Subject: A tin can robot for our making club

Hello,

We run the after-school making club at a primary school and would like a homemade tin can robot to greet visitors and carry notices. We need one, with no repeats planned. Our kitchen saves beaded catering cans, 153 mm across and either 235 or 158 mm tall, and these must form its body.

The children want eyes behind spectacles on a cord, a round nose, a red-lit mouth and an antenna with a blue light. A pocket music player, 72 x 46 x 8 mm with its own battery, rides on the head.

Children will push it by hand in any direction across a wooden hall floor. It must not tip on our 1 in 12 ramp while someone steadies it, and they will certainly pick it up by the head. Each hand should hold a card or flag of up to 50 g. Hands catch on door frames, so 10 N sideways on one, with the robot held, must leave no damage. The antenna should sway, and recover from being pushed over by 30 degrees.

It lives indoors in a cupboard 680 mm high, with 550 x 550 mm of floor. Please keep it under 3 kg. The lights must run from household cells for at least 20 hours a set, and a teacher should be able to change the cells with nothing more than a small screwdriver.

The budget is middling: it should last for years, but it is still a club project. We would build it at the town makerspace, which has wood, metal, plastics, casting, welding, textile and electronics equipment, and the usual trade suppliers and job shops nearby.

Kind regards,
The making club

---

**What the ramp, the cupboard and the door frame ask**

A 1 in 12 ramp is 4.8°. Lifted by the head, the robot hangs about 21 N on the joint between head and body. The hardest case is the door frame, because the cans' walls are only 0.25 mm thick. A hand's grip lies about 160 mm outside the wall, so 10 N sideways puts 10 × 0.16 = 1.6 N·m into the tinplate.

**How many cans, and where the arms point**

I take the centre of mass as 220 mm high and on the middle axis. Each swivelling caster can trail 15 mm inward, which shrinks the stance.

| Option | Result | Verdict |
|---|---|---|
| One tall can under the head, three casters 63 mm from its axis | tips at atan((31.5 − 15)/220) = 4.3° | fails on the ramp |
| Two tall cans side by side, four casters | about 12° | four feet rock on an uneven floor |
| Three tall cans in a triangle, a caster under each | atan((61 − 15)/220) = 12° | chosen |
| Tall can as head | antenna tip at 690 mm | too high for the cupboard |
| Short can as head | 613 mm | chosen |
| Arms straight out sideways | 656 mm span | too wide |
| Arms turned 30° from the front | 457 mm span | chosen |

Fixed wheels would not roll sideways, so all three casters swivel. They are bought 45 mm twin-wheel units rated at 25 kg.

**Joining cans that must not be squeezed**

The walls stand 3 mm apart and the seams project beyond them. Bolts from can to can would pull the thin walls out of round. I join the cans at their ends instead.

- Below, a 9 mm plywood disc closes each can, and a three-armed plywood plate ties the discs together. Steel discs 3 mm thick would weigh 0.43 kg each and leave no edge for radial screws.
- Above, a nylon base stands on six feet in the can ends. Six screws come up from inside the body cans. The head can drops over the base and takes three M3 screws in brass inserts, so it can come off repeatedly.

Lifting by the head puts 21/3 = 7 N on each head screw and at most 3.5 N on each screw below.

**A shoulder that gives**

A rigid arm would pass every knock to the wall, and a friction hinge would droop as it wears. A coil in the arm's own 2.5 mm spring wire gives and returns. A dowel and an M3 bolt clamp its two middle turns into a saddle. About 84 mm of wire stays free on each side, which gives about 8.7 N·m/rad together. Fifty grams at 144 mm then lowers the hand by 0.5 × 144 / 8,700 × 144 = 1.2 mm.

The saddle stands through the wall on an aluminium strip. The 15 mm strip alone would react 1.6 N·m on a 7.5 mm lever, with 213 N. A nylon cradle with ribs 84 mm wide raises the lever to 42 mm and lowers the force to 38 N, shared by three ribs. I estimate about 95 MPa in the wall, still to be tested.

The shoulder bolt is driven through a 9 mm hole in the opposite wall. The rear can hides it.

**Hands that hold a card**

Each hand is a spring clip with round-edged pads 70 mm wide. The spring has 214 mm of 1.2 mm wire and a 55° preload, so it closes with about 87 N·mm, or 87/25.5 = 3.4 N at the pad's centre. With friction of 0.3 on two faces that holds 2 N, against a card's 0.5 N. An M5 screw hanging from the lever is the trigger. Its slot in the palm stops the jaw at 16°.

**A face screwed on from outside**

Nuts inside a closed can are hard to reach. One nylon frame inside the head takes the seven screws that hold the face on, and holds both eye nuts captive. Its spine drops between two posts on the base, which sets the head's direction.

The antenna tube stands on an open coil spring with 8.5 free turns. Leaning 30° takes about 45 N·mm, and 45/0.17 = 265 MPa in the wire.

**Two light circuits**

- Blue: three AA cells and three LEDs at (4.5 − 3)/100 Ω = 15 mA each. 2,000 mAh / 45 mA = 44 hours.
- Red: two AAA cells and five LEDs at (3 − 1.8)/120 Ω = 10 mA each. 1,100 mAh / 50 mA = 22 hours.

A shared supply would need one more lead through the head's wall. The mouth is a self-contained lamp instead, at the price of a second cell size. Each circuit has a resettable fuse and a latching button.

The AA box hangs under the tie plate. Its lead rises between the cans to a keyed socket. The face leads are tied to the frame and have a loop that lets the head lift 120 mm for unplugging. Sleeves protect the leads in the eyes and the antenna stud, and at both ends of the antenna tube.

Children could open the AA lid's two clips as easily as a teacher, so a small screw through each clip holds the lid shut. With a single screw the other side could be prised up: a clip of 14 × 1.2 mm ABS yields at about 40 × 14 × 1.2²/6 = 134 N·mm, or 134/49 = 2.7 N at the lid's far edge.

**Pieces and processes for a single robot**

One robot pays for no tooling, so the pieces are bought, cut, bent, turned or printed, and the two boards are etched.

| Pieces | Material | Process | What it asks of the shape |
|---|---|---|---|
| Four cans | tinplate | bought, drilled, painted | bearing pads sit clear of the beads |
| Discs, tie plate | plywood | routed | flat, with rounded inner corners |
| Head base, face frame, cradles, nose, spectacles, mouth | PA12 | powder printed | bosses and feet in one piece |
| Arms, clip springs, antenna spring | stainless spring steel 301 | wire bent | one wire each |
| Palms, levers, wrist plates | stainless steel 420 | laser cut, bent soft, hardened | one 1.2 mm gauge |
| Buckles | stainless steel 304 | laser cut | flat |
| Strips | aluminium 6063-T6 | sawn, drilled, tapped | stock 15 × 4 bar |
| Saddles | aluminium 6061-T6 | sawn, milled | round bar |
| Cross dowels | stainless steel 303 | sawn, drilled, tapped | round bar |
| Eyes; antenna stud; nose dome | aluminium 6061-T6; brass C360; acrylic | turned | round |
| Antenna tube | aluminium 6061-T6 | sawn | stock tube |
| Pads, mouth lens | resin | resin printed | small, smooth |
| Two boards | FR4 | etched, soldered | flat |

Casters, cells, holders, switches, LEDs, connectors, cords and fasteners are bought. The player sits on a hook-and-loop patch.

**Order of building, and service**

1. Drill and paint the cans. Fit each arm while its can is still alone and the hole behind the shoulder is open.
2. Screw the cans to the head base through their open lower ends.
3. Fit casters to discs, discs to cans, then the tie plate and cell box.
4. Fit the board. Build the face onto the head can, plug in the leads, lower the head and screw it on.

For AA cells, lay the robot on its back, undo the lid's two screws and unclip the lid by hand. For AAA cells, undo two M2 screws in the mouth cover.

**Check against the brief**

| Target | Verdict |
|---|---|
| One robot, from the kitchen's cans | met: three tall, one short |
| Face, spectacles on a cord, lit antenna | met |
| 680 mm high | met: 613 mm |
| 550 × 550 mm floor | met: 457 mm wide, about 470 mm deep with the rear caster trailing back |
| Under 3 kg | met: 2.1 kg estimated |
| Rolls in any direction | met: three swivel casters; their hard PA6 wheels can mark a wooden floor, so change to soft treads |
| 1 in 12 ramp | met: tips at about 12°, against 4.8°, from the estimated centre of mass |
| Lifted by the head | met for a steady, upright lift: 7 N a head screw, against 3 × 0.25 × 140 = 105 N to crush the wall at its hole; a tilted or jerked lift is to be tested, once the can ends' bending at the neck screws is worked out |
| 50 g in each hand | met with the weight near the pads: 2 N of hold at a friction of 0.3; a long flag's leverage on the jaws is still to be calculated |
| 10 N sideways on a hand | to be tested: wall, wire and clamp, after stress sums for the last two |
| Antenna sways, and recovers from 30° | sway met: 45/138 = 0.3 N at the tip leans it 30°; recovery to be tested: the wire is lightly stressed, the epoxy is unproven and needs a shear sum |
| 20 hours | met on nominal cell capacity: 22 hours for the mouth, 44 for the rest, dimming towards the end; the falling current stretches this, and at 1.2 V a cell (2.4 − 1.8)/120 Ω = 5 mA still lights each red LED |
| Carries the player | met: its corners lie within 72 mm of the axis, the rim at 76 mm |
| Cells changed with a small screwdriver | met: two small screws for each set |
| Lasts for years | to be tested, with a fatigue sum for the arm and clip wire |
| Middling budget | not costed: price the parts and job-shop work before ordering |

Still open:

- The casters have no brakes. Unheld, the robot rolls away or tips at about 4 to 5 N on a hand. Will someone always hold it? If not, it needs braked casters and a wider stance.
- The spectacles' slim temples yield if their tails are pulled outward with about 13 N. They must become thicker than 3 mm.

design.py (build123d, millimetres) builds the pieces and their assembly, and ends with product, the parts list, where each made piece names the folder of its shop programs. Its other words: bodies: what moves as one, the first standing still; joins: how the copies of a body hold; joints: a tree, each at 0 in the pose drawn; stops: copies that meet at the end of a range; rolls: how it runs on the floor; springs: their two ends; cables: drawn only; order: each copy with the way it comes from, and how far; show: about six seconds of the product at work; along: threaded on before the wire is fixed; flexes: a piece that bends as the hinge; in_place: wound, tied or threaded where it sits; carries: the load of its use; yearly: how many are made in a year; spec: the ratings, loads, sizes and flows of such a product; drives: what moves each axis; tools: tool points with their payload. Part 1 of 2:

FILE: design.py
"""Tin can robot: four beaded cans on three casters, with sprung wire arms, clip hands and a lit face.

Azimuths are counted from the front (-y) toward +x. What sits on a can's wall is drawn with X to the right, Y up and Z out of the wall.
"""
import math

from build123d import *


# ---------------------------------------------------------------- cans: bought beaded and seamed, then drilled and painted
CAN_R = 153 / 2
TIN = 0.25
WALL_R = CAN_R + TIN
BODY_H, HEAD_H = 235, 158
BODY_BEADS, HEAD_BEADS = 9, 8
BEAD_PITCH, BEAD_DEPTH, BEAD_MOUTH, BEAD_FLOOR, BEAD_R = 14.5, 1.2, 6.4, 1.6, 3
SEAM_H, PANEL_DEPTH, PANEL_R = 3, 4, 1
CHUCK_R = CAN_R - TIN / 2
END_RINGS, RING_W, RING_H = (51, 60, 69), 6, 1
RING_CREST = RING_H - BEAD_R * (math.hypot(1, 2 * RING_H / RING_W) - 1)
FLOOR_GAP = 62
BODY_TOP = FLOOR_GAP + BODY_H
HEAD_TOP = BODY_TOP + HEAD_H
HEAD_PANEL = HEAD_TOP - PANEL_DEPTH
CAN_GAP = 3
CLUSTER_R = (2 * WALL_R + CAN_GAP) / math.sqrt(3)
LEFT, RIGHT, REAR = -60, 60, 180  # where each body can stands
CANS = (LEFT, RIGHT, REAR)
WELD_AZ = 180  # from a can's own front
ARM_AZ = 30
FOOT_AZ = {LEFT: -ARM_AZ, RIGHT: ARM_AZ, REAR: REAR}  # caster, screw row and arm of a can lie in one plane
M2_HOLE, M3_HOLE, M4_HOLE, M5_HOLE, M8_HOLE = 2.5, 3.4, 4.5, 5.5, 8.5
SMALL_PILOT, FACE_PILOT, NECK_PILOT, WOOD_PILOT = 1.8, 2.3, 3.3, 2  # for ST2.2, ST2.9 and ST4.2 in nylon, and 3 mm screws in plywood
DRIVER_HOLE = 9  # opposite each shoulder, where the rear can covers it
CORD_D, CORD_TAIL, KNOT_D, KNOT_AZ = 2.4, 15, 4.4, -132
CORD_Z = FLOOR_GAP + BODY_H / 2 + BEAD_PITCH

# ---------------------------------------------------------------- plywood discs
DISC_D, DISC_T, DISC_INSET, DISC_CHAMFER = 152.8, 9, 2, 0.8
DISC_RELIEF, RELIEF_R, DISC_PAD = 1, 5, 16  # a disc bears on a pad of so many degrees at each screw; the thin wall springs over the three
DISC_SCREW_Z = DISC_INSET + DISC_T / 2
BODY_DISC_SCREWS = {LEFT: (-105, -20, 105), RIGHT: (-105, 20, 105), REAR: (-105, 20, 105)}  # clear of the neighbours and of the caster's stem
HEAD_DISC_SCREWS, DISC_PILOT_DEPTH = (-120, 0, 120), 15
DISC_Z = FLOOR_GAP + DISC_INSET

# ---------------------------------------------------------------- what joins the body cans: a plywood plate below, the head's base above
TIE_W, TIE_REACH, TIE_CORNER, TIE_SCREWS, TIE_SINK = 40, 70, 6, (48, 78), 6
TIE_RECESS_R, TIE_RECESS = 28, DISC_INSET + 0.5  # room for the cans' rims
TIE_Z = DISC_Z - DISC_T
LEAD_HOLE = 9  # passes a plug
NECK_R, NECK_SPREAD, NECK_BOSS, NECK_FOOT = 40, 20, 11, PANEL_DEPTH + DISC_INSET  # two screws in the flat of each can's end
BASE_FLOOR, BASE_WALL, BASE_RIB, BASE_BLOCK = 3, 2.5, (2, 6.5), 11
BASE_Z = BODY_TOP + DISC_INSET
BASE_TOP = BASE_Z + DISC_T
HEAD_INSERT, COVER_INSERT, INSERT_DEPTH = (3, 6), (2, 4), 7.5  # thread and length; the hole is 1 wider than the thread
KEY, KEY_Y, KEY_LEAD = (4, 6, 10), -71, 1.5  # a post on each side of the face frame's spine clocks the head

# ---------------------------------------------------------------- casters
CASTER_R, TRAIL, WHEEL_D, WHEEL_W, CASTER_W, AXLE_D = 63, 15, 45, 12, 34, 5
HOOD_D, HOOD_T, BOSS_D, BOSS_TOP, PIVOT_D, PIVOT_FOOT, STEM_L = 51, 2, 16, 59, 7, 33, 25
CASTER_TURN = {LEFT: -5, RIGHT: 45, REAR: 0}

# ---------------------------------------------------------------- shoulders and arms
SHOULDER_Z = FLOOR_GAP + BODY_H / 2 + 3 * BEAD_PITCH
ROW_HEIGHTS = (106, FLOOR_GAP + BODY_H / 2 - 1.5 * BEAD_PITCH, 262)
STRIP_W, STRIP_T, STRIP_END, STRIP_R = 15, 4, 8, 72
CRADLE_W, CRADLE_BACK, CRADLE_RAIL, STRIP_PLAY = 84, 11, 2, 0.2
LINER_R, LAND_PAD = CAN_R - BEAD_DEPTH - 0.3, 7  # what lies inside a wall clears its beads, and bears on pads that fit between them
SADDLE_D, SADDLE_T, SADDLE_HOLE = 12, 8, 12.5
ARM_WIRE, COIL_R, COIL_PITCH, COIL_TURNS = 2.5, 11, 5.8, 3
COIL_OUTER_R = COIL_R + ARM_WIRE / 2
UPPER_RISE, LOWER_FALL, ELBOW_R, ARM_SWING = 24, 6, 22, 15
COIL_WRAP = 360 * COIL_TURNS + 180 - UPPER_RISE - LOWER_FALL
COIL_W = COIL_PITCH * COIL_WRAP / 360
SHOULDER_R = STRIP_R + SADDLE_T + COIL_OUTER_R
WRIST_X, WRIST_Z, WRIST_GAP = 107, 5, 9  # from the coil's centre
UPPER_TAIL, LOWER_TAIL = 18, 10
DOWEL_D, DOWEL_L, DOWEL_SINK = 8, 12, 4  # it spans the two middle turns only, so that the outer ones can flex

# ---------------------------------------------------------------- hands: X forward from the rivet, Z up from where the pads meet
HAND_T, HAND_BEND, PAD_T = 1.2, 1.8, 7
FLANGE_X, CLAMP_Z, FLANGE_FOOT = -10.5, -17, -25
HAND_X, HAND_Z = WRIST_X + ARM_WIRE / 2 - FLANGE_X, WRIST_Z - CLAMP_Z
LEVER_W, PALM_W, LEVER_TAIL, PALM_FRONT, LIP_FOOT = 17.5, 21, -7, 32, 1
EAR_R, RIVET_D, RIVET_HOLE = 6, 4, 4.2
RIVET_GRIP = PALM_W + 2 * (HAND_BEND + HAND_T)
TRIGGER_X, TRIGGER_D, TRIGGER_L, JAW_OPEN = 8.5, 5, 60, 16
TRIGGER_FREE = TRIGGER_X - TRIGGER_D / 2 - 1.5  # the slot's rear end leaves the pads to stop the jaw
TRIGGER_STOP = (TRIGGER_X + TRIGGER_D / 2 + (PAD_T + HAND_T) * math.sin(math.radians(JAW_OPEN))) / math.cos(math.radians(JAW_OPEN))
STRUT_W, STRUT_ROOT, STRUT_TIP = 2.5, (12, 7), (17.5, 25)
PAD_X, PAD_W, PAD_DEPTH, PAD_ROUND, PAD_NUT_FLOOR = 25.5, 70, 23, 3, 2.4
LIP_X, LIP_BEND, JAW_CORNER = PAD_X + PAD_DEPTH / 2 + 0.5, PAD_T / 2, 3
TAB_L, TAB_W, TAB_WINDOW = 20, 32, (14, 6)
SPRING_WIRE, SPRING_R, SPRING_PITCH, SPRING_TURNS, SPRING_TIP, SPRING_PRELOAD = 1.2, 3, 1.5, 11, (-5.5, 6.53), 55

# ---------------------------------------------------------------- face
EYE_AZ, EYE_Z, EYE_D, EYE_DEPTH, EYE_RIM, EYE_FOOT, EYE_FLOOR, EYE_FLOOR_D = 25, 437, 35, 11, 3.5, 16, 1.5, 10
NECK_D, NECK_PITCH, NECK_L, NECK_RELIEF, NECK_BORE, NECK_HOLE = 8, 0.75, 8, (7, 1.5), 4, 8.2  # M8 x 0.75 of eyes and stud
SLEEVE = (3.5, NECK_BORE - 0.1, 19)  # keeps the lamps' leads off the metal
NOSE_Z, NOSE_W, NOSE_H, NOSE_T, NOSE_UP, NOSE_WALL, NOSE_SCREW_Y = 405, 38, 76, 9, 5, 2.5, 38
SNOUT_FOOT, SNOUT_TIP, SNOUT_L = 34, 29, 31
DOME_D, DOME_SKIRT, DOME_RISE, DOME_SPIGOT, SNOUT_BORE = 22, 4, 3, (10, 9), 6.5
SPEC_Z, SPEC_BACK, SPEC_T, SPEC_W, SPEC_RIM = 443, 15, 4, 124, 3
LENS_CORNERS = ((9, 15, 10), (55, 16, 9), (52, -17, 15), (14, -17, 16))  # x, y and radius
HINGE_X, HINGE_Y, TEMPLE_T, TEMPLE_W, TEMPLE_DROP = 58.5, 13, 3, 5.5, 13
TEMPLE_PATH = [(-84, 0), (-60, 0, 80), (15, -1.25 * TEMPLE_DROP, 20), (31, -35)]  # x back from where the temple touches the can, y up from its hinge
SIDE_AZ = 78  # temples and buckles lie flat on the can here
MOUTH_Z = BODY_TOP + HEAD_H / 2 - 2 * BEAD_PITCH
MOUTH_L, MOUTH_H, MOUTH_BACK, MOUTH_FRONT, MOUTH_ROUND, MOUTH_WALL, MOUTH_SCREW_X = 128, 28, 2, 30, 12, 2, 54
MOUTH_SPLIT, PRINT_PLAY = (MOUTH_BACK + MOUTH_FRONT) / 2, 0.3
OVAL_X, OVAL, OVAL_RISE = -20, (36, 10), 0.8
WINDOW_X, WINDOW_L, WINDOW_H, WINDOW_T = 26, 42, 14, 2.5
LAMP_LEDS = [WINDOW_X + 8 * k for k in range(-2, 3)]
LAMP_BOARD, LAMP_BOARD_Z, LAMP_SCREWS, LAMP_BUTTON_X, LAMP_PADS = (-28, 47, 17), 20.5, (-16, 2), -7, (-24, 4.5)  # the board's screw heads stand clear of the cells
AAA_SEAT, AAA_HOLDER = 5.2, (98, 13, 10)
AAA_SINK = 0.5  # the builder deepens the holder's countersink, so that the steel head lies clear under the two cells where they meet
BUCKLE_SPAN, BUCKLE_T, BUCKLE_LINK, BUCKLE_BAR = 52, 1, (23, 13), 2.5

# ---------------------------------------------------------------- top of the head
STUD_FLANGE, STUD_SPIGOT = (11, 1.5), 9
TUBE_D, TUBE_WALL, TUBE_Z, TUBE_L = 6, 1, 487, 117
ANTENNA_WIRE, ANTENNA_PITCH, ANTENNA_TURNS, ANTENNA_PLAY = 1.2, 3, 16, 0.1
ANTENNA_R = (TUBE_D + ANTENNA_WIRE + ANTENNA_PLAY) / 2
ANTENNA_BEND_Z, ANTENNA_SWAY = (HEAD_PANEL + STUD_FLANGE[1] + STUD_SPIGOT + TUBE_Z) / 2, 30
BUTTON_AT, BUTTON_HOLE, BUTTON_TRAVEL = (40, 44), 12.2, 1.5
PLAYER_AT, PLAYER, SCREEN, SCREEN_Y = (35, -7), (46, 72, 8), (36, 24, 0.8), -14
DIAL_Y, DIAL_D, DIAL_KEY, DIAL_SINK = 16, 26, 9, 0.5
PATCH_AT, PATCH = (28, -7), (24, 34, PANEL_DEPTH)

# ---------------------------------------------------------------- under the tie plate
AA_Y, AA_HOLDER, AA_PITCH, AA_SCREWS, HOLDER_FLOOR = 48, (58, 48, 14), 15.2, (-15, 15), 2
LID_WALL, LID_SKIRT, LID_ROOM = 1.2, 3, 3
CATCH_W, CATCH_DROP, CATCH_R, CATCH_BARB = 14, 11, 0.7, 0.4
CATCH_END, LID_PILOT_DEPTH = 13.7, 3.4  # the tabs run on past their screws, whose pilots end short of the cells

# ---------------------------------------------------------------- inside the head
FRAME_T, SPINE_W, STAY_Y, FRAME_BOSS = 3, 16, -18.5, 11
EYE_PAD, EYE_BOSS, EYE_NUT_SEAT, EYE_NUT = 12, 20, 3.5, (13, 4)
LEAD_D, BUNDLE_W, STRAP, STRAP_HEAD = 1, 4.4, (2.5, 1), (4.5, 3.5, 4.5)
POST_AT, POST_H = (0, 14), 12  # the cells' lead is tied to a post of the base, the others to the frame's lower stay
BOARD_AT, BOARD, BOARD_T, BOARD_HOLE = (0, -33), (60, 34), 1.6, 3.2
BOARD_SCREWS = [(sx * 25.5, sy * 12.5) for sx in (-1, 1) for sy in (-1, 1)]
BOARD_BOSS = 7
SOCKETS = {"cells": (-12, 11), "button": (12, 11), "left eye": (-14, -11), "antenna": (0, -11), "right eye": (14, -11)}  # JST PH, 2 mm pitch
LAMP_SOCKETS = ("left eye", "antenna", "right eye")  # turned half round
SOCKET_H, PLUG_H = 6, 8

UP = (Align.CENTER, Align.CENTER, Align.MIN)
DOWN = (Align.CENTER, Align.CENTER, Align.MAX)
FLIP = Rot(180, 0, 0)


# ================================================================ helpers
def polar(r, az):
    return r * math.sin(math.radians(az)), -r * math.cos(math.radians(az))


def on_wall(az, z, r=WALL_R):
    """A place on a can that stands on the z axis: Y up, Z out of the wall."""
    return Rot(0, 0, az) * Pos(0, -r, z) * Rot(90, 0, 0)


def bends(path, side):
    """Lines and arcs that run at the distance side to the left of a path of (x, y, bend radius) corners."""
    points = [Vector(*p[:2]) for p in path]
    ways = [(b - a).normalized() for a, b in zip(points, points[1:])]
    left = [Vector(-w.Y, w.X) for w in ways]
    last, edges = points[0] + left[0] * side, []
    for k, corner in enumerate(path[1:-1]):
        turn = math.atan2(ways[k].cross(ways[k + 1]).Z, ways[k].dot(ways[k + 1]))
        run, hand = corner[2] * math.tan(abs(turn) / 2), math.copysign(1, turn)
        start = points[k + 1] - ways[k] * run + left[k] * side
        centre = start + left[k] * (hand * corner[2] - side)
        end = points[k + 1] + ways[k + 1] * run + left[k + 1] * side
        if (start - last).length > 1e-6:
            edges.append(Edge.make_line(last, start))
        edges.append(Edge.make_three_point_arc(start, centre + (left[k] + left[k + 1]).normalized() * (side - hand * corner[2]), end))
        last = end
    return edges + [Edge.make_line(last, points[-1] + left[-1] * side)]


def folded(path, t):
    """The section of a sheet, t thick, whose middle follows the path."""
    a, b = bends(path, t / 2), bends(path, -t / 2)
    face = Face(Wire([*a, Edge.make_line(a[-1] @ 1, b[-1] @ 1), *b, Edge.make_line(a[0] @ 0, b[0] @ 0)]))
    return face if face.normal_at().Z > 0 else -face


def rounded(corners):
    """A face through (x, y, radius) corners."""
    middle = tuple((p + q) / 2 for p, q in zip(corners[0][:2], corners[-1][:2]))
    face = Face(Wire(bends([middle, *corners, middle], 0)))
    return face if face.normal_at().Z > 0 else -face


def lathe(*profile):
    """A solid of revolution about Z from (radius, z) corners."""
    with BuildPart() as part:
        with BuildSketch(Plane.XZ):
            Polygon(*profile, align=None)
        revolve(axis=Axis.Z)
    return part.part


def coil(wire, radius, pitch, wrap):
    """A right-handed coil about Z that starts on +X, as half turns."""
    count = math.ceil(wrap / 180)
    with BuildPart() as part:
        with BuildLine() as path:
            Helix(pitch, pitch * wrap / count / 360, radius)
        with BuildSketch(Plane.XZ):
            with Locations((radius, 0)):
                Circle(wire / 2)
        sweep(path=path.line, is_frenet=True)
    return [Pos(0, 0, k * pitch * wrap / count / 360) * Rot(0, 0, k * wrap / count) * part.part for k in range(count)]


def leg(wire, points, radius=0):
    """Round wire through two points, or round a corner between three."""
    with BuildPart() as part:
        with BuildLine() as path:
            FilletPolyline(*points, radius=radius) if radius else Line(*points)
        with BuildSketch(Plane(points[0], z_dir=points[1] - points[0])):
            Circle(wire / 2)
        sweep(path=path.line)
    return part.part


def one_wire(lengths):
    """Lengths of wire that meet end to end, as one solid."""
    faces = [f for s in lengths for f in s.faces()]
    ends = [f.center() for f in faces if f.geom_type == GeomType.PLANE]
    return Solid(Shell([f for f in faces if f.geom_type != GeomType.PLANE or sum((f.center() - c).length < 0.01 for c in ends) == 1])).fix()


# ================================================================ cans
def bead_heights(height, count):
    return [height / 2 + BEAD_PITCH * (k - (count - 1) / 2) for k in range(count)]


def shell_holes(can):
    """Azimuth, height above the open rim and diameter of each hole that is drilled in a body can's wall."""
    holes = [(can + a, DISC_SCREW_Z, M3_HOLE) for a in BODY_DISC_SCREWS[can]]
    if can != REAR:
        holes += [(FOOT_AZ[can], z - FLOOR_GAP, M3_HOLE) for z in ROW_HEIGHTS]
        holes += [(FOOT_AZ[can], SHOULDER_Z - FLOOR_GAP, SADDLE_HOLE), (FOOT_AZ[can] + 180, SHOULDER_Z - FLOOR_GAP, DRIVER_HOLE)]
    return holes


TEMPLE_Z = SPEC_Z + HINGE_Y - TEMPLE_DROP
FACE_SCREWS = [*[(0, z - BODY_TOP) for z in (MOUTH_Z, NOSE_Z, NOSE_Z + NOSE_SCREW_Y)], *[(a, z - BODY_TOP) for a in (-SIDE_AZ, SIDE_AZ) for z in (MOUTH_Z, TEMPLE_Z)]]
EYES = [(a, EYE_Z - BODY_TOP) for a in (-EYE_AZ, EYE_AZ)]
HEAD_HOLES = [*[(a, DISC_SCREW_Z, M3_HOLE) for a in HEAD_DISC_SCREWS], *[(a, z, NECK_HOLE) for a, z in EYES], *[(a, z, M3_HOLE) for a, z in FACE_SCREWS]]


def shell(height, beads, holes, weld):
    """The wall of a bought can, curled at its open end, beaded, and hooked into the double seam, with the holes that are drilled in it."""
    r = CAN_R + TIN / 2
    path = [(r + 1.2 * TIN, SEAM_H - TIN / 2), (r + 3 * TIN, SEAM_H - TIN / 2, 1.5 * TIN), (r + 3 * TIN, TIN / 2, 1.5 * TIN), (r, TIN / 2, 1.5 * TIN)]
    for z in bead_heights(height, beads):
        path += [(r, z - BEAD_MOUTH / 2, BEAD_R), (r - BEAD_DEPTH, z - BEAD_FLOOR / 2, BEAD_R), (r - BEAD_DEPTH, z + BEAD_FLOOR / 2, BEAD_R), (r, z + BEAD_MOUTH / 2, BEAD_R)]
    path += [(r, height - 1.5 * TIN, TIN), (r + 2 * TIN, height - 1.5 * TIN, TIN), (r + 2 * TIN, height - SEAM_H + 2 * TIN)]
    with BuildPart() as part:
        revolve(Rot(0, 0, weld - 90) * (Plane.XZ * folded(path, TIN)), Axis.Z)
        for az, z, d in holes:
            with Locations(on_wall(az, z)):
                Cylinder(d / 2, 6, mode=Mode.SUBTRACT)
    return part.part


def make_left_shell():
    return shell(BODY_H, BODY_BEADS, shell_holes(LEFT), LEFT + WELD_AZ)


def make_right_shell():
    return shell(BODY_H, BODY_BEADS, shell_holes(RIGHT), RIGHT + WELD_AZ)


def make_rear_shell():
    return shell(BODY_H, BODY_BEADS, shell_holes(REAR), REAR + WELD_AZ)


def make_head_shell():
    return shell(HEAD_H, HEAD_BEADS, HEAD_HOLES, WELD_AZ)


def panel_path():
    """The middle of a can end's sheet, from the axis over the ring beads to the foot of the chuck wall; the rim's top is z = 0."""
    z = -PANEL_DEPTH - TIN / 2
    path = [(0, z)]
    for r in END_RINGS:
        path += [(r - RING_W / 2, z, BEAD_R), (r, z + RING_H, BEAD_R), (r + RING_W / 2, z, BEAD_R)]
    return path + [(CHUCK_R, z, PANEL_R)]


BODY_END_HOLES = [(*polar(NECK_R, 180 + a), M4_HOLE) for a in (-NECK_SPREAD, NECK_SPREAD)]
HEAD_END_HOLES = [(0, 0, NECK_HOLE), (*BUTTON_AT, BUTTON_HOLE)]


def can_end(holes):
    """The end of a bought can, rolled round the shell's hook into a double seam of five layers."""
    r = CAN_R + TIN / 2
    seam = [(CHUCK_R, -TIN / 2, 2 * TIN), (r + 3 * TIN, -TIN / 2, 2 * TIN), (r + 3 * TIN, -SEAM_H + TIN / 2, TIN), (r + TIN, -SEAM_H + TIN / 2, TIN), (r + TIN, -3.5 * TIN)]
    with BuildPart() as part:
        revolve(Plane.XZ * folded(panel_path() + seam, TIN), Axis.Z)
        for x, y, d in holes:
            with Locations((x, y, -PANEL_DEPTH)):
                Cylinder(d / 2, 3 * RING_H, mode=Mode.SUBTRACT)
    return part.part


def make_body_end():
    return can_end(BODY_END_HOLES)


def make_head_end():
    return can_end(HEAD_END_HOLES)


def make_waist_cord():
    """Tied round a can in one of its beads; the knot lies in the crease."""
    r = WALL_R - BEAD_DEPTH + CORD_D / 2
    with BuildPart() as part:
        Torus(r, CORD_D / 2)
        with Locations(polar(r + 1.3, KNOT_AZ)):
            Sphere(KNOT_D / 2, rotation=(90, 0, 0))
            Cylinder(CORD_D / 2, CORD_TAIL, align=DOWN)
    return part.part


# ================================================================ discs, tie plate, head base and strips
RELIEF_PATH_R = DISC_D / 2 - DISC_RELIEF + RELIEF_R


def reliefs(screws):
    """From which azimuth to which the rim is cut back."""
    return [(a + DISC_PAD / 2, b - DISC_PAD / 2) for a, b in zip(screws, (*screws[1:], screws[0] + 360))]


def padded_disc(screws):
    """Fits a can's open end: a lead-in chamfer on top, and the rim cut back between its screws."""
    with BuildPart() as part:
        Cylinder(DISC_D / 2, DISC_T, align=UP)
        chamfer(part.edges().sort_by(Axis.Z)[-1], DISC_CHAMFER)
        with BuildSketch():
            for a, b in reliefs(screws):
                SlotArc(Edge.make_three_point_arc(*[polar(RELIEF_PATH_R, az) for az in (a, (a + b) / 2, b)]), 2 * RELIEF_R)
        extrude(amount=DISC_T, mode=Mode.SUBTRACT)
    return part.part


def foot_holes(can):
    """For the caster's stem and the tie plate's screws."""
    return [(*polar(CASTER_R, FOOT_AZ[can] - can), M8_HOLE), *[(0, CLUSTER_R - r, WOOD_PILOT) for r in TIE_SCREWS]]


def disc(can):
    with BuildPart() as part:
        add(padded_disc(BODY_DISC_SCREWS[can]))
        for x, y, d in foot_holes(can):
            with Locations((x, y, DISC_T)):
                Hole(d / 2)
        for az in BODY_DISC_SCREWS[can]:
            with Locations(on_wall(az, DISC_T / 2, DISC_D / 2)):
                Hole(WOOD_PILOT / 2, DISC_PILOT_DEPTH)
    return part.part


def make_left_disc():
    return disc(LEFT)


def make_right_disc():
    return disc(RIGHT)


def make_rear_disc():
    return disc(REAR)


TIE_HOLES = [polar(r, can) for can in CANS for r in TIE_SCREWS]
HOLDER_PILOTS = [(0, AA_Y + x) for x in AA_SCREWS]


def tie_outline():
    with BuildSketch() as sketch:
        for can in CANS:
            SlotCenterPoint(polar(TIE_REACH / 2, can), polar(TIE_REACH, can), TIE_W)
        fillet(sketch.vertices().sort_by_distance((0, 0, 0))[:3], TIE_CORNER)
    return sketch.sketch


def make_tie_plate():
    """Three arms, each screwed up to a can's disc; the rear one carries the cell holder. Its underside is z = 0."""
    with BuildPart() as part:
        extrude(tie_outline(), DISC_T)
        with Locations((0, 0, DISC_T)):
            Hole(TIE_RECESS_R, TIE_RECESS)
            Hole(LEAD_HOLE / 2)
        with Locations([Pos(x, y) * FLIP for x, y in TIE_HOLES]):
            CounterSinkHole(M3_HOLE / 2, TIE_SINK / 2, counter_sink_angle=90)
        with Locations([(x, y, DISC_T) for x, y in HOLDER_PILOTS]):
            Hole(WOOD_PILOT / 2)
    return part.part


NECKS = [Rot(0, 0, can) * Pos(x, y - CLUSTER_R) for can in CANS for x, y, _ in BODY_END_HOLES]


def make_head_base():
    """A ribbed tray that stands on the three body cans with six feet and holds their tops together. The underside of its floor is z = 0."""
    inside = DISC_D / 2 - DISC_RELIEF - BASE_WALL
    with BuildPart() as part:
        add(padded_disc(HEAD_DISC_SCREWS))
        with BuildSketch(Plane.XY.offset(BASE_FLOOR)):
            Circle(inside)
            with Locations([Rot(0, 0, az) * Pos(0, -DISC_D / 2) for az in HEAD_DISC_SCREWS]):
                Rectangle(BASE_BLOCK, 2 * BASE_BLOCK, mode=Mode.SUBTRACT)
            with Locations((0, KEY_Y)):
                Rectangle(SPINE_W + 2 * (KEY[0] + PRINT_PLAY), KEY[1], mode=Mode.SUBTRACT)
        extrude(amount=DISC_T, mode=Mode.SUBTRACT)
        with BuildSketch():
            Circle(LEAD_HOLE / 2 + BASE_WALL)
            for neck in NECKS:
                tip = neck.position.normalized() * inside
                SlotCenterPoint(tip / 2, tip, BASE_RIB[0])
        extrude(amount=BASE_RIB[1])
        with Locations([p * Pos(0, 0, -NECK_FOOT) for p in NECKS]):
            Cylinder(NECK_BOSS / 2, NECK_FOOT + DISC_T, align=UP)
            Cylinder(NECK_PILOT / 2, NECK_FOOT + DISC_T, align=UP, mode=Mode.SUBTRACT)
        with Locations([(BOARD_AT[0] + x, BOARD_AT[1] + y) for x, y in BOARD_SCREWS]):
            Cylinder(BOARD_BOSS / 2, DISC_T, align=UP)
            Cylinder(FACE_PILOT / 2, DISC_T, align=UP, mode=Mode.SUBTRACT)
        with Locations(POST_AT):
            Box(LAND_PAD, FRAME_T, DISC_T + POST_H, align=UP)
        with Locations([(s * (SPINE_W / 2 + PRINT_PLAY + KEY[0] / 2), KEY_Y, DISC_T) for s in (-1, 1)]):
            Box(*KEY, align=UP)
        with Locations((0, 0, DISC_T)):
            Hole(LEAD_HOLE / 2)
        with Locations([on_wall(az, DISC_T / 2, DISC_D / 2) for az in HEAD_DISC_SCREWS]):
            Hole((HEAD_INSERT[0] + 1) / 2, INSERT_DEPTH)
    return part.part


STRIP_FOOT, STRIP_TOP = ROW_HEIGHTS[0] - STRIP_END - SHOULDER_Z, ROW_HEIGHTS[-1] + STRIP_END - SHOULDER_Z


def make_backing_strip():
    """A flat bar in its cradle inside the wall. Origin on its outer face at the shoulder, Y up, Z outward."""
    with BuildPart() as part:
        with BuildSketch():
            with Locations((0, STRIP_FOOT)):
                Rectangle(STRIP_W, STRIP_TOP - STRIP_FOOT, align=(Align.CENTER, Align.MIN))
        extrude(amount=-STRIP_T)
        with Locations([(0, z - SHOULDER_Z) for z in ROW_HEIGHTS]):
            Hole(3 / 2)  # M3
        Hole(M3_HOLE / 2)
    return part.part


def make_strip_cradle():
    """A channel for the backing strip, which slides in from below, with a rib at each screw that bears on the wall far to both sides. Origin as the strip's."""
    slot_w, axis = STRIP_W + 2 * STRIP_PLAY, Plane.XZ.shift_origin((0, 0, -STRIP_R))
    with BuildPart() as part:
        with BuildSketch(axis.offset(-STRIP_FOOT)):
            Circle(LINER_R)
            with Locations((0, STRIP_R - STRIP_T)):
                Rectangle(slot_w + 2 * CRADLE_RAIL, CAN_R, align=(Align.CENTER, Align.MIN), mode=Mode.INTERSECT)
        extrude(amount=STRIP_FOOT - STRIP_TOP - CRADLE_RAIL)
        with BuildSketch(*[axis.offset(SHOULDER_Z - z) for z in ROW_HEIGHTS]):
            Circle(CAN_R)
            with Locations((0, STRIP_R - CRADLE_BACK)):
                Rectangle(CRADLE_W, CAN_R, align=(Align.CENTER, Align.MIN), mode=Mode.INTERSECT)
        extrude(amount=LAND_PAD / 2, both=True)
        with BuildSketch():
            with Locations((0, STRIP_FOOT)):
                Rectangle(slot_w, STRIP_TOP - STRIP_FOOT, align=(Align.CENTER, Align.MIN))
        extrude(amount=-STRIP_T - STRIP_PLAY, mode=Mode.SUBTRACT)
        with Locations([(0, z - SHOULDER_Z, CAN_R - STRIP_R) for z in ROW_HEIGHTS]):
            Hole(M3_HOLE / 2)
        with Locations((0, 0, CAN_R - STRIP_R)):
            Hole(SADDLE_HOLE / 2)
    return part.part


# ================================================================ casters: a bought unit, drawn as its three moving parts, trailing toward -y
def make_caster_stem():
    with BuildPart() as part:
        with Locations((0, 0, PIVOT_FOOT)):
            Cylinder(PIVOT_D / 2 - 0.1, DISC_Z - PIVOT_FOOT, align=UP)
        with BuildSketch(Plane.XY.offset(BOSS_TOP)):
            RegularPolygon(13 / 2, 6, major_radius=False)
        extrude(amount=DISC_Z - BOSS_TOP)
        with Locations((0, 0, DISC_Z)):
            Cylinder(BOSS_D / 2, 1.2, align=DOWN)
            Cylinder(8 / 2, STEM_L, align=UP)  # M8
        chamfer(part.edges().sort_by(Axis.Z)[-1], 0.8)
    return part.part


def make_caster_hood():
    web = CASTER_W - 2 * WHEEL_W - 1
    with BuildPart() as part:
        with BuildSketch(Plane.YZ):
            with Locations((-TRAIL, WHEEL_D / 2)):
                Circle(HOOD_D / 2)
        extrude(amount=CASTER_W / 2, both=True)
        fillet(part.edges().filter_by(GeomType.CIRCLE), 1.5)
        with Locations((0, 0, WHEEL_D / 2)):
            Cylinder(BOSS_D / 2, BOSS_TOP - WHEEL_D / 2, align=UP)
        split(bisect_by=Plane.XY.offset(WHEEL_D / 2 - 4), keep=Keep.TOP)
        with Locations(Pos(0, -TRAIL, WHEEL_D / 2) * Rot(0, 90, 0)):
            Cylinder(HOOD_D / 2 - HOOD_T, CASTER_W + 2, mode=Mode.SUBTRACT)
        with BuildSketch(Plane.YZ):
            with Locations((-TRAIL, WHEEL_D / 2)):
                Circle(HOOD_D / 2 - HOOD_T / 2)
                with Locations((0, -9)):
                    Rectangle(HOOD_D, HOOD_D, align=(Align.CENTER, Align.MIN), mode=Mode.INTERSECT)
                Circle(AXLE_D / 2 + 0.1, mode=Mode.SUBTRACT)
        extrude(amount=web / 2, both=True)
        with Locations((0, 0, BOSS_TOP)):
            Hole(PIVOT_D / 2, BOSS_TOP - PIVOT_FOOT)
    return part.part


def make_caster_wheels():
    """Twin wheels on their axle, along Z."""
    inner, outer, r = CASTER_W / 2 - WHEEL_W, CASTER_W / 2, WHEEL_D / 2
    with BuildPart() as part:
        with BuildSketch(Plane.XZ) as section:
            Polygon((0, 0), (AXLE_D / 2, 0), (AXLE_D / 2, inner), (r, inner), (r, outer), (r - 4, outer), (r - 5, outer - 1.5), (7, outer - 1.5), (6, outer), (0, outer), align=None)
            fillet(section.vertices().group_by(Axis.X)[-1], 2)
            mirror(about=Plane.XZ)
        revolve(axis=Axis.Z)
    return part.part


# ================================================================ arms: origin at the coil's centre, X outward, Z up
def arm_leg(slope, side, tail):
    """Corners of the upper (side 1) or lower (side -1) leg: where it leaves the coil, the elbow, and its end beyond the wrist."""
    a = math.radians(slope)
    root = Vector(-COIL_R * math.sin(a), -side * COIL_W / 2, side * COIL_R * math.cos(a))
    elbow = root + Vector(1, 0, side * math.tan(a)) * (WRIST_X - root.X)
    wrist = Vector(WRIST_X, -side * WRIST_GAP / 2, WRIST_Z)
    return root, elbow, wrist + (wrist - elbow).normalized() * tail


UPPER_LEG, LOWER_LEG = arm_leg(UPPER_RISE, 1, UPPER_TAIL), arm_leg(LOWER_FALL, -1, LOWER_TAIL)


def make_arm():
    start = Plane((0, COIL_W / 2, 0), x_dir=(LOWER_LEG[0].X, 0, LOWER_LEG[0].Z), z_dir=(0, 1, 0))
    turns = [start * half.mirror(Plane.XY) for half in coil(ARM_WIRE, COIL_R, COIL_PITCH, COIL_WRAP)]
    with BuildPart() as part:
        add(one_wire([leg(ARM_WIRE, LOWER_LEG, ELBOW_R), *turns, leg(ARM_WIRE, UPPER_LEG, ELBOW_R)]))
    return part.part


SADDLE_H = math.ceil(2 * (SADDLE_T + COIL_OUTER_R - math.sqrt(COIL_OUTER_R**2 - (SADDLE_D / 2) ** 2))) / 2


def make_coil_saddle():
    """Stands on the backing strip, through the wall, and cradles the coil, whose axis runs along Y."""
    with BuildPart() as part:
        Cylinder(SADDLE_D / 2, SADDLE_H, align=UP)
        with Locations((0, 0, SADDLE_T + COIL_OUTER_R)):
            Cylinder(COIL_OUTER_R, 2 * SADDLE_D, rotation=(90, 0, 0), mode=Mode.SUBTRACT)
        with Locations((0, 0, SADDLE_H)):
            Hole(M3_HOLE / 2)
    return part.part


def make_cross_dowel():
    """Lies in the coil, along Y, and draws its middle turns into the saddle."""
    with BuildPart() as part:
        Cylinder(DOWEL_D / 2, DOWEL_L, rotation=(90, 0, 0))
        with Locations(Pos(0, 0, -DOWEL_D / 2) * FLIP):
            CounterSinkHole(3 / 2, DOWEL_SINK / 2, counter_sink_angle=90)  # M3, with a lead-in for the bolt
    return part.part


# ================================================================ hands
JAW_Z = PAD_T + HAND_T / 2
MID_BEND = HAND_BEND + HAND_T / 2


def struts():
    """The two slender arms of a jaw that back the ends of its pad."""
    with BuildSketch() as sketch:
        for s in (-1, 1):
            a, b = Vector(STRUT_ROOT[0], s * STRUT_ROOT[1]), Vector(STRUT_TIP[0], s * STRUT_TIP[1])
            SlotCenterPoint((a + b) / 2, b, STRUT_W)
    return sketch.sketch


def ears(width, up):
    """Two ears bent from the edges of a jaw toward the rivet; up is 1 for the lever."""
    y = width / 2 + MID_BEND
    with BuildPart() as part:
        extrude(Plane.YZ * folded([(-y, -up * EAR_R), (-y, up * JAW_Z, MID_BEND), (y, up * JAW_Z, MID_BEND), (y, -up * EAR_R)], HAND_T), EAR_R, both=True)
        with BuildSketch(Plane.XZ):
            with Locations((0, -up * EAR_R)):
                Rectangle(4 * EAR_R, 2 * EAR_R)
            Circle(EAR_R, mode=Mode.SUBTRACT)
            Circle(RIVET_HOLE / 2)
        extrude(amount=width, both=True, mode=Mode.SUBTRACT)
    return part.part


def palm_openings():
    with BuildSketch() as sketch:
        with Locations(((TRIGGER_FREE + TRIGGER_STOP) / 2, 0)):
            SlotOverall(TRIGGER_STOP - TRIGGER_FREE, M5_HOLE)
        with Locations((PAD_X, 0)):
            Circle(M3_HOLE / 2)
    return sketch.sketch


def make_palm():
    """The fixed jaw. Its flange clamps the arm's wires; the slot's front end stops the trigger."""
    x = FLANGE_X + HAND_T / 2
    with BuildPart() as part:
        extrude(Plane.XZ * folded([(x, FLANGE_FOOT), (x, -JAW_Z, MID_BEND), (PALM_FRONT, -JAW_Z)], HAND_T), PALM_W / 2, both=True)
        fillet(part.edges().filter_by(Axis.Z).group_by(Axis.X)[-1] + part.edges().filter_by(Axis.X).group_by(Axis.Z)[0], JAW_CORNER)
        add(ears(PALM_W, -1))
        extrude(Plane.XY.offset(-PAD_T) * struts(), HAND_T, dir=(0, 0, -1))
        extrude(Plane.XY.offset(-PAD_T) * palm_openings(), HAND_T, dir=(0, 0, -1), mode=Mode.SUBTRACT)
        with Locations(Pos(x, 0, CLAMP_Z) * Rot(0, 90, 0)):
            Cylinder(M4_HOLE / 2, 2 * HAND_T, mode=Mode.SUBTRACT)
    return part.part


def make_lever():
    """The moving jaw, with a lip rolled over the front of its pad."""
    x = LIP_X + HAND_T / 2
    with BuildPart() as part:
        extrude(Plane.XZ * folded([(LEVER_TAIL, JAW_Z), (x, JAW_Z, LIP_BEND + HAND_T / 2), (x, LIP_FOOT)], HAND_T), LEVER_W / 2, both=True)
        add(ears(LEVER_W, 1))
        extrude(Plane.XY.offset(PAD_T) * struts(), HAND_T, dir=(0, 0, 1))
        for at, d in ((TRIGGER_X, M5_HOLE), (PAD_X, M3_HOLE)):
            with Locations((at, 0, PAD_T + HAND_T)):
                Hole(d / 2, HAND_T)
    return part.part


WRIST_FACE = FLANGE_X - ARM_WIRE
TAB_END = WRIST_FACE - TAB_L
TAB_START = WRIST_FACE - HAND_T - HAND_BEND - 2


def tab_outline():
    """The finger tab behind the wrist, seen from above."""
    with BuildSketch() as sketch:
        Polygon((TAB_START, PALM_W / 2), (TAB_START - 5, TAB_W / 2), (TAB_END, TAB_W / 2 - 4), (TAB_END, 4 - TAB_W / 2), (TAB_START - 5, -TAB_W / 2), (TAB_START, -PALM_W / 2), align=None)
        fillet(sketch.vertices().sort_by(Axis.X)[:4], 3)
        with Locations(((TAB_START + TAB_END) / 2, 0)):
            SlotOverall(*TAB_WINDOW, rotation=90, mode=Mode.SUBTRACT)
    return sketch.sketch


def make_wrist_plate():
    x = WRIST_FACE - HAND_T / 2
    with BuildPart() as part:
        extrude(Plane.XZ * folded([(x, FLANGE_FOOT), (x, -JAW_Z, MID_BEND), (TAB_START, -JAW_Z)], HAND_T), PALM_W / 2, both=True)
        fillet(part.edges().filter_by(Axis.X).group_by(Axis.Z)[0], JAW_CORNER)
        extrude(Plane.XY.offset(-PAD_T) * tab_outline(), HAND_T, dir=(0, 0, -1))
        with Locations(Pos(x, 0, CLAMP_Z) * Rot(0, 90, 0)):
            Cylinder(M4_HOLE / 2, 2 * HAND_T, mode=Mode.SUBTRACT)
    return part.part


def make_pad():
    """A plump bow whose ends curl back. It grips with z = 0; the nut lies in a pocket of that face."""
    eye = PAD_DEPTH / 2 - PAD_T
    with BuildPart() as part:
        with BuildSketch():
            SlotOverall(PAD_W, PAD_DEPTH, rotation=90)
            for s in (-1, 1):
                near, far = s * (PALM_W / 2 + 0.5), s * (PAD_W / 2 - PAD_T)
                with Locations((0, (near + far) / 2)):
                    SlotOverall(abs(far - near), 2 * eye, rotation=90, mode=Mode.SUBTRACT)
        extrude(amount=PAD_T)
        fillet([e for e in part.edges() if abs(e.center().Z - PAD_T / 2) > 1], PAD_ROUND)
        with BuildSketch():
            RegularPolygon(5.8 / 2, 6, major_radius=False)
        extrude(amount=PAD_T - PAD_NUT_FLOOR, mode=Mode.SUBTRACT)
        with Locations((0, 0, PAD_T)):
            Hole(M3_HOLE / 2)
    return part.part


SPRING_LEG = math.sqrt(math.hypot(*SPRING_TIP) ** 2 - SPRING_R**2)
SPRING_HALF = math.degrees(math.atan2(SPRING_TIP[1], SPRING_TIP[0]) - math.atan2(SPRING_LEG, SPRING_R))
SPRING_WRAP = 360 * SPRING_TURNS + 2 * SPRING_HALF
SPRING_W = SPRING_PITCH * SPRING_WRAP / 360


def spring_leg(side):
    a = math.radians(SPRING_HALF)
    return Vector(SPRING_R * math.cos(a), -side * SPRING_W / 2, side * SPRING_R * math.sin(a)), Vector(SPRING_TIP[0], -side * SPRING_W / 2, side * SPRING_TIP[1])


def make_clip_spring():
    """Torsion spring on the rivet: it spreads the jaws' tails, and winds tighter as the clip opens."""
    root = spring_leg(1)[0]
    start = Plane((0, root.Y, 0), x_dir=(root.X, 0, root.Z), z_dir=(0, 1, 0))
    turns = [start * half for half in coil(SPRING_WIRE, SPRING_R, SPRING_PITCH, SPRING_WRAP)]
    with BuildPart() as part:
        add(one_wire([leg(SPRING_WIRE, spring_leg(1)), *turns, leg(SPRING_WIRE, spring_leg(-1))]))
    return part.part


# ================================================================ face
def head_wall():
    """The head can, as the pieces on its front see it."""
    return Pos(0, 0, -WALL_R) * Rot(90, 0, 0) * Solid.make_cylinder(WALL_R, 200, Plane.XY.offset(-100))


FRAME_LEVELS = (MOUTH_Z - BODY_TOP, TEMPLE_Z - BODY_TOP)


def make_face_frame():
    """Lies inside the head's wall and takes every screw of the face from outside: two stayed bows on a spine. Origin at the centre of the can's open rim."""
    foot, top = BASE_TOP - BODY_TOP + 1, HEAD_H - PANEL_DEPTH - TIN
    with BuildPart() as part:
        with Locations([on_wall(az, z, CAN_R) for az, z in FACE_SCREWS]):
            Cylinder(LAND_PAD / 2, FRAME_BOSS, align=DOWN)
        for az, z in EYES:
            with Locations(on_wall(az, z, CAN_R)):
                Cylinder(EYE_PAD / 2, EYE_NUT_SEAT, align=DOWN)
        Cylinder(CAN_R, HEAD_H, align=UP, mode=Mode.INTERSECT)
        Box(2 * LINER_R, 2 * CAN_R, HEAD_H, align=UP, mode=Mode.INTERSECT)  # narrow enough to pass the beads
        with BuildPart():
            with BuildSketch(*[Plane.XY.offset(z) for z in FRAME_LEVELS]):
                Circle(LINER_R - FRAME_T)
                with Locations((0, STAY_Y)):
                    Rectangle(2 * CAN_R, FRAME_T, mode=Mode.SUBTRACT)
            window = extrude(amount=LAND_PAD / 2, both=True, mode=Mode.PRIVATE)
            with Locations([(0, STAY_Y + FRAME_T / 2, z) for z in FRAME_LEVELS]):
                Box(2 * CAN_R, CAN_R, LAND_PAD, align=(Align.CENTER, Align.MAX, Align.CENTER))
            add(window, mode=Mode.SUBTRACT)
            with BuildSketch(Plane.XZ.offset(LINER_R - FRAME_T)) as spine:
                with Locations((0, foot)):
                    Rectangle(SPINE_W, top - foot, align=(Align.CENTER, Align.MIN))
                chamfer(spine.vertices().group_by(Axis.Y)[0], KEY_LEAD)
            extrude(amount=2 * FRAME_T)
            with Locations([on_wall(az, z) for az, z in EYES]):
                Cylinder(EYE_BOSS / 2, EYE_NUT_SEAT + EYE_NUT[1], align=DOWN)
            Cylinder(LINER_R, HEAD_H, align=UP, mode=Mode.INTERSECT)
        with Locations([on_wall(az, z, CAN_R) for az, z in FACE_SCREWS]):
            Hole(FACE_PILOT / 2, FRAME_BOSS)
        with Locations([on_wall(az, z) for az, z in EYES]):
            Hole(M8_HOLE / 2, EYE_NUT_SEAT)
        with BuildSketch(*[Plane(on_wall(az, z, WALL_R - EYE_NUT_SEAT)) for az, z in EYES]):
            RegularPolygon((EYE_NUT[0] + PRINT_PLAY) / 2, 6, major_radius=False)
        extrude(amount=-2 * EYE_NUT[1], mode=Mode.SUBTRACT)
    return part.part


NECK = [(NECK_BORE / 2, -NECK_L), (NECK_D / 2 - 0.5, -NECK_L), (NECK_D / 2, 0.5 - NECK_L), (NECK_D / 2, -NECK_RELIEF[1]), (NECK_RELIEF[0] / 2, -NECK_RELIEF[1]), (NECK_RELIEF[0] / 2, 0)]
EYE_MOUTH, EYE_BOWL_R = EYE_D / 2 - 1, 25


def make_eye_reflector():
    with BuildPart() as part:
        with BuildSketch(Plane.XZ):
            with BuildLine():
                Polyline((EYE_FLOOR_D / 2, EYE_FLOOR), (NECK_BORE / 2, EYE_FLOOR), *NECK, (EYE_FOOT / 2, 0), (EYE_D / 2, EYE_DEPTH - EYE_RIM), (EYE_D / 2, EYE_DEPTH), (EYE_MOUTH, EYE_DEPTH))
                RadiusArc((EYE_MOUTH, EYE_DEPTH), (EYE_FLOOR_D / 2, EYE_FLOOR), EYE_BOWL_R)
            make_face()
        revolve(axis=Axis.Z)
    return part.part


def make_nose():
    with BuildPart() as part:
        with BuildSketch(Plane.XY.offset(-4)):
            with Locations((0, NOSE_UP)):
                RectangleRounded(NOSE_W, NOSE_H, 5)
        extrude(amount=NOSE_T + 4)
        fillet(part.edges().group_by(Axis.Z)[-1], 2)
        with BuildSketch(Plane.XY.offset(2)) as ridge:
            Polygon((0, 0), (13, 0), (10, NOSE_SCREW_Y - 5), (0, NOSE_SCREW_Y - 5), align=None)
            fillet(ridge.vertices().group_by(Axis.Y)[-1].sort_by(Axis.X)[-1], 7)
        revolve(axis=Axis((0, 0, 2), (0, -1, 0)), revolution_arc=180)
        with Locations((0, 0, NOSE_T - 1)):
            Cone(SNOUT_FOOT / 2, SNOUT_TIP / 2, SNOUT_L - NOSE_T + 1, align=UP)
        fillet(part.edges().group_by(Axis.Z)[-1], 1.5)
        with BuildSketch(Plane.XY.offset(-4)):  # hollow behind, with a boss for each screw
            with Locations((0, NOSE_UP)):
                RectangleRounded(NOSE_W - 2 * NOSE_WALL, NOSE_H - 2 * NOSE_WALL, 5 - NOSE_WALL)
            with Locations((0, 0), (0, NOSE_SCREW_Y)):
                Circle(4.5, mode=Mode.SUBTRACT)
        extrude(amount=NOSE_T + 4 - NOSE_WALL, mode=Mode.SUBTRACT)
        with BuildSketch():
            Circle(SNOUT_TIP / 2 - NOSE_WALL)
            Circle(DOME_SPIGOT[0] / 2 + NOSE_WALL, mode=Mode.SUBTRACT)
        extrude(amount=SNOUT_L - DOME_SKIRT - NOSE_WALL, mode=Mode.SUBTRACT)
        add(head_wall(), mode=Mode.SUBTRACT)
        with Locations((0, 0, SNOUT_L)):
            Hole(DOME_D / 2 + PRINT_PLAY, DOME_SKIRT)
            Hole(DOME_SPIGOT[0] / 2 + PRINT_PLAY, DOME_SKIRT + DOME_SPIGOT[1] + 0.5)
            Hole(SNOUT_BORE / 2, SNOUT_L - NOSE_T)  # the lower screw goes in before the dome
            Hole(M3_HOLE / 2)
        with Locations((0, NOSE_SCREW_Y, NOSE_T)):
            Hole(M3_HOLE / 2)
    return part.part


DOME_R = ((DOME_D / 2) ** 2 + DOME_RISE**2) / (2 * DOME_RISE)


def make_nose_dome():
    """Its shoulder is z = 0."""
    r, deep = DOME_SPIGOT[0] / 2, DOME_SPIGOT[1]
    with BuildPart() as part:
        with BuildSketch(Plane.XZ):
            with BuildLine():
                Polyline((0, DOME_SKIRT + DOME_RISE), (0, -deep), (r - 0.5, -deep), (r, 0.5 - deep), (r, 0), (DOME_D / 2, 0), (DOME_D / 2, DOME_SKIRT))
                RadiusArc((DOME_D / 2, DOME_SKIRT), (0, DOME_SKIRT + DOME_RISE), -DOME_R)
            make_face()
        revolve(axis=Axis.Z)
    return part.part


def lens_outline(grow):
    with BuildSketch() as sketch:
        add(rounded(LENS_CORNERS))
        if grow:
            offset(amount=grow)
    return sketch.sketch


def make_spectacle_front():
    """Its back is z = 0."""
    with BuildPart() as part:
        with BuildSketch():
            add(lens_outline(SPEC_RIM))
            add(rounded([(-4, 14.5, 1), (30, 21, 100), (SPEC_W / 2, 17.5, 2), (SPEC_W / 2, 9, 2), (55, 4, 1), (12, 4, 1), (4, 7.5, 5), (-4, 7.5, 1)]))
            add(lens_outline(0), mode=Mode.SUBTRACT)
            split(bisect_by=Plane.YZ)
            mirror(about=Plane.YZ)
        extrude(amount=SPEC_T)
        with Locations((-HINGE_X, HINGE_Y, SPEC_T), (HINGE_X, HINGE_Y, SPEC_T)):
            Hole(M2_HOLE / 2)
    return part.part


def side_of_head(s=1):
    """The plane that touches the head's right (s = 1) or left side, as the pieces on its front see it."""
    return on_wall(0, 0).inverse() * on_wall(s * SIDE_AZ, 0)


def make_right_temple():
    """Origin where its screw leaves the back of the spectacle front."""
    side = Plane(Pos(-HINGE_X, 0, -SPEC_BACK) * side_of_head())
    with BuildPart() as part:
        with BuildSketch(side):
            add(folded(TEMPLE_PATH, TEMPLE_W))
            with Locations(TEMPLE_PATH[-1]):  # eye for the neck cord
                Circle(TEMPLE_W / 2 + 0.5)
                Circle(1.2, mode=Mode.SUBTRACT)
            with Locations((0, -TEMPLE_DROP)):
                Circle(4)
                Circle(M3_HOLE / 2, mode=Mode.SUBTRACT)
        extrude(amount=TEMPLE_T)
        with BuildSketch(side.offset(TEMPLE_T)):
            with Locations((-76, 0)):
                RectangleRounded(16, 8, 2)
        extrude(amount=-7)
        split(bisect_by=Plane.XY, keep=Keep.BOTTOM)
        Hole(SMALL_PILOT / 2, 7)
    return part.part


def make_left_temple():
    with BuildPart() as part:
        add(make_right_temple())
        mirror(about=Plane.YZ, mode=Mode.REPLACE)
    return part.part


def mouth_bar(inset):
    with BuildPart() as part:
        with Locations((0, 0, MOUTH_SPLIT)):
            Box(MOUTH_L - 2 * inset, MOUTH_H - 2 * inset, MOUTH_FRONT - MOUTH_BACK - 2 * inset)
        fillet(part.edges(), MOUTH_ROUND - inset)
    return part.part

def mouth_oval():
    """The raised oval on top of the bar."""
    with BuildPart() as part:
        with BuildSketch(Plane.XZ):
            with Locations((OVAL_X, MOUTH_SPLIT)):
                SlotOverall(*OVAL)
        extrude(amount=-MOUTH_H)
        add(mouth_bar(-OVAL_RISE), mode=Mode.INTERSECT)
    return part.part


def mouth_rim(inset):
    with BuildSketch(Plane.XY.offset(MOUTH_SPLIT)) as sketch:
        RectangleRounded(MOUTH_L - 2 * inset, MOUTH_H - 2 * inset, MOUTH_ROUND - inset)
    return sketch.sketch


def make_mouth_back():
    """A tray with a saddle for the can, an ear for each buckle and a seat for the cell holder."""
    with BuildPart() as part:
        add([mouth_bar(0), mouth_oval()])
        with BuildSketch(Plane.XY.offset(-7)):
            RectangleRounded(56, 16, 4)
        extrude(amount=7 + AAA_SEAT)
        for s in (-1, 1):
            with BuildSketch(Plane(side_of_head(s))):
                with Locations((-s * (BUCKLE_SPAN + 11), 0)):
                    SlotOverall(32, 10)
            extrude(amount=-6)
        add(mouth_bar(MOUTH_WALL), mode=Mode.SUBTRACT)
        split(bisect_by=Plane.XY.offset(MOUTH_SPLIT), keep=Keep.BOTTOM)
        extrude(mouth_rim((MOUTH_WALL + PRINT_PLAY) / 2) - mouth_rim(MOUTH_WALL), 2, dir=(0, 0, 1))
        with Locations((0, 0, MOUTH_BACK + 1.5)):
            Box(AAA_HOLDER[0] - 4, AAA_HOLDER[1] - 2, AAA_SEAT - MOUTH_BACK - 1.5, align=UP)
            with Locations((-MOUTH_SCREW_X, 0), (MOUTH_SCREW_X, 0)):
                Cylinder(3.5, MOUTH_SPLIT - MOUTH_BACK - 1.5, align=UP)
            with GridLocations(60, AAA_HOLDER[1] + 2, 2, 2):
                with Locations((0, 0, 0.8)):
                    Box(8, 1.6, 5, align=UP)
        add(head_wall(), mode=Mode.SUBTRACT)
        with Locations((0, 0, AAA_SEAT)):
            Hole(M3_HOLE / 2)
        with Locations((-MOUTH_SCREW_X, 0, MOUTH_SPLIT), (MOUTH_SCREW_X, 0, MOUTH_SPLIT)):
            Hole((COVER_INSERT[0] + 1) / 2, INSERT_DEPTH)
        with Locations([side_of_head(s) * Pos(-s * BUCKLE_SPAN, 0, 0) for s in (-1, 1)]):
            Hole(SMALL_PILOT / 2, 7)
    return part.part


COVER_SEAT = MOUTH_SPLIT + 10


def make_mouth_cover():
    with BuildPart() as part:
        add([mouth_bar(0), mouth_oval()])
        add(mouth_bar(MOUTH_WALL), mode=Mode.SUBTRACT)
        split(bisect_by=Plane.XY.offset(MOUTH_SPLIT), keep=Keep.TOP)
        extrude(mouth_rim((MOUTH_WALL - PRINT_PLAY) / 2), 2 + PRINT_PLAY, dir=(0, 0, 1), mode=Mode.SUBTRACT)
        with Locations((-MOUTH_SCREW_X, 0, MOUTH_SPLIT), (MOUTH_SCREW_X, 0, MOUTH_SPLIT)):
            Cylinder(3.5, MOUTH_FRONT - MOUTH_SPLIT - 1.5, align=UP)
        with Locations([(x, 0, LAMP_BOARD_Z + BOARD_T) for x in LAMP_SCREWS]):
            Cylinder(2.75, MOUTH_FRONT - LAMP_BOARD_Z - BOARD_T - 1.5, align=UP)
            with Locations(FLIP):
                Hole(SMALL_PILOT / 2, 6)
        with BuildSketch(Plane.XY.offset(MOUTH_FRONT - WINDOW_T - 1.5)):
            with Locations((WINDOW_X, 0)):
                SlotOverall(WINDOW_L + 3, WINDOW_H + 3)
        extrude(amount=2)
        for inset, depth in ((0, WINDOW_T), (1.5, WINDOW_T + 2)):
            with BuildSketch(Plane.XY.offset(MOUTH_FRONT)):
                with Locations((WINDOW_X, 0)):
                    SlotOverall(WINDOW_L - 2 * inset, WINDOW_H - 2 * inset)
            extrude(amount=-depth, mode=Mode.SUBTRACT)
        with Locations((-MOUTH_SCREW_X, 0, MOUTH_FRONT), (MOUTH_SCREW_X, 0, MOUTH_FRONT)):
            CounterBoreHole(M2_HOLE / 2, 2.4, MOUTH_FRONT - COVER_SEAT)
        with Locations((LAMP_BUTTON_X, 0, MOUTH_FRONT)):
            Hole(2.4, 4)
    return part.part


def make_mouth_lens():
    """Red, with a small lens over each lamp."""
    with BuildPart() as part:
        with BuildSketch():
            SlotOverall(WINDOW_L - 2 * PRINT_PLAY, WINDOW_H - 2 * PRINT_PLAY)
        extrude(amount=WINDOW_T)
        fillet(part.edges().group_by(Axis.Z)[-1], 1)
        with BuildSketch(Plane.XZ) as cap:
            with Locations((0, WINDOW_T - 5)):
                Circle(6)
            with Locations((0, WINDOW_T)):
                Rectangle(6, 2, align=(Align.MIN, Align.MIN), mode=Mode.INTERSECT)
        lenslet = revolve(cap.sketch, Axis.Z, mode=Mode.PRIVATE)
        with Locations([(x - WINDOW_X, 0) for x in LAMP_LEDS]):
            add(lenslet)
    return part.part


def buckle_outline():
    with BuildSketch() as sketch:
        with GridLocations(BUCKLE_LINK[0] - BUCKLE_BAR, 0, 2, 1):
            SlotOverall(*BUCKLE_LINK)
        SlotCenterToCenter(BUCKLE_SPAN, 7)
        with GridLocations(BUCKLE_LINK[0] - BUCKLE_BAR, 0, 2, 1):
            SlotOverall(BUCKLE_LINK[0] - 2 * BUCKLE_BAR, BUCKLE_LINK[1] - 2 * BUCKLE_BAR, mode=Mode.SUBTRACT)
        for x, d in ((BUCKLE_SPAN / 2, M3_HOLE), (-BUCKLE_SPAN / 2, M2_HOLE)):
            with Locations((x, 0)):
                Circle(d / 2, mode=Mode.SUBTRACT)
    return sketch.sketch


def make_buckle():
    """Two links in one plate, from the mouth's ear to the side of the head."""
    with BuildPart() as part:
        extrude(buckle_outline(), BUCKLE_T)
    return part.part


# ================================================================ antenna
def make_antenna_stud():
    r, top = TUBE_D / 2, STUD_FLANGE[1] + STUD_SPIGOT
    with BuildPart() as part:
        with BuildSketch(Plane.XZ):
            Polygon(*NECK, (STUD_FLANGE[0] / 2, 0), (STUD_FLANGE[0] / 2, STUD_FLANGE[1]), (r, STUD_FLANGE[1]), (r, top - 0.5), (r - 0.5, top), (NECK_BORE / 2, top), align=None)
        revolve(axis=Axis.Z)
    return part.part


def make_antenna_spring():
    with BuildPart() as part:
        add(one_wire(coil(ANTENNA_WIRE, ANTENNA_R, ANTENNA_PITCH, 360 * ANTENNA_TURNS)))
    return part.part


def make_antenna_tube():
    with BuildPart() as part:
        with BuildSketch():
            Circle(TUBE_D / 2)
            Circle(TUBE_D / 2 - TUBE_WALL, mode=Mode.SUBTRACT)
        extrude(amount=TUBE_L)
    return part.part


# ================================================================ boards, bare
def make_head_board():
    with BuildPart() as part:
        with BuildSketch():
            Rectangle(*BOARD)
            with Locations(BOARD_SCREWS):
                Circle(BOARD_HOLE / 2, mode=Mode.SUBTRACT)
        extrude(amount=BOARD_T)
    return part.part


LAMP_HOLE = 2.7


def make_lamp_board():
    with BuildPart() as part:
        with BuildSketch():
            with Locations((LAMP_BOARD[0], 0)):
                Rectangle(LAMP_BOARD[1] - LAMP_BOARD[0], LAMP_BOARD[2], align=(Align.MIN, Align.CENTER))
            with Locations([(x, 0) for x in LAMP_SCREWS]):
                Circle(LAMP_HOLE / 2, mode=Mode.SUBTRACT)
        extrude(amount=BOARD_T)
    return part.part


# ================================================================ bought units
def make_player():
    with BuildPart() as part:
        with BuildSketch():
            RectangleRounded(*PLAYER[:2], 4)
        extrude(amount=PLAYER[2])
        fillet(part.edges().group_by(Axis.Z)[-1], 2)
        with Locations((0, SCREEN_Y, PLAYER[2])):
            Box(*SCREEN, align=DOWN, mode=Mode.SUBTRACT)
        with BuildSketch(Plane.XY.offset(PLAYER[2])):  # the thumb dial round its key
            with Locations((0, DIAL_Y)):
                Circle(DIAL_D / 2)
                Circle(DIAL_KEY / 2, mode=Mode.SUBTRACT)
        extrude(amount=-DIAL_SINK, mode=Mode.SUBTRACT)
    return part.part


def block(size):
    with BuildPart() as part:
        Box(*size, align=UP)
    return part.part
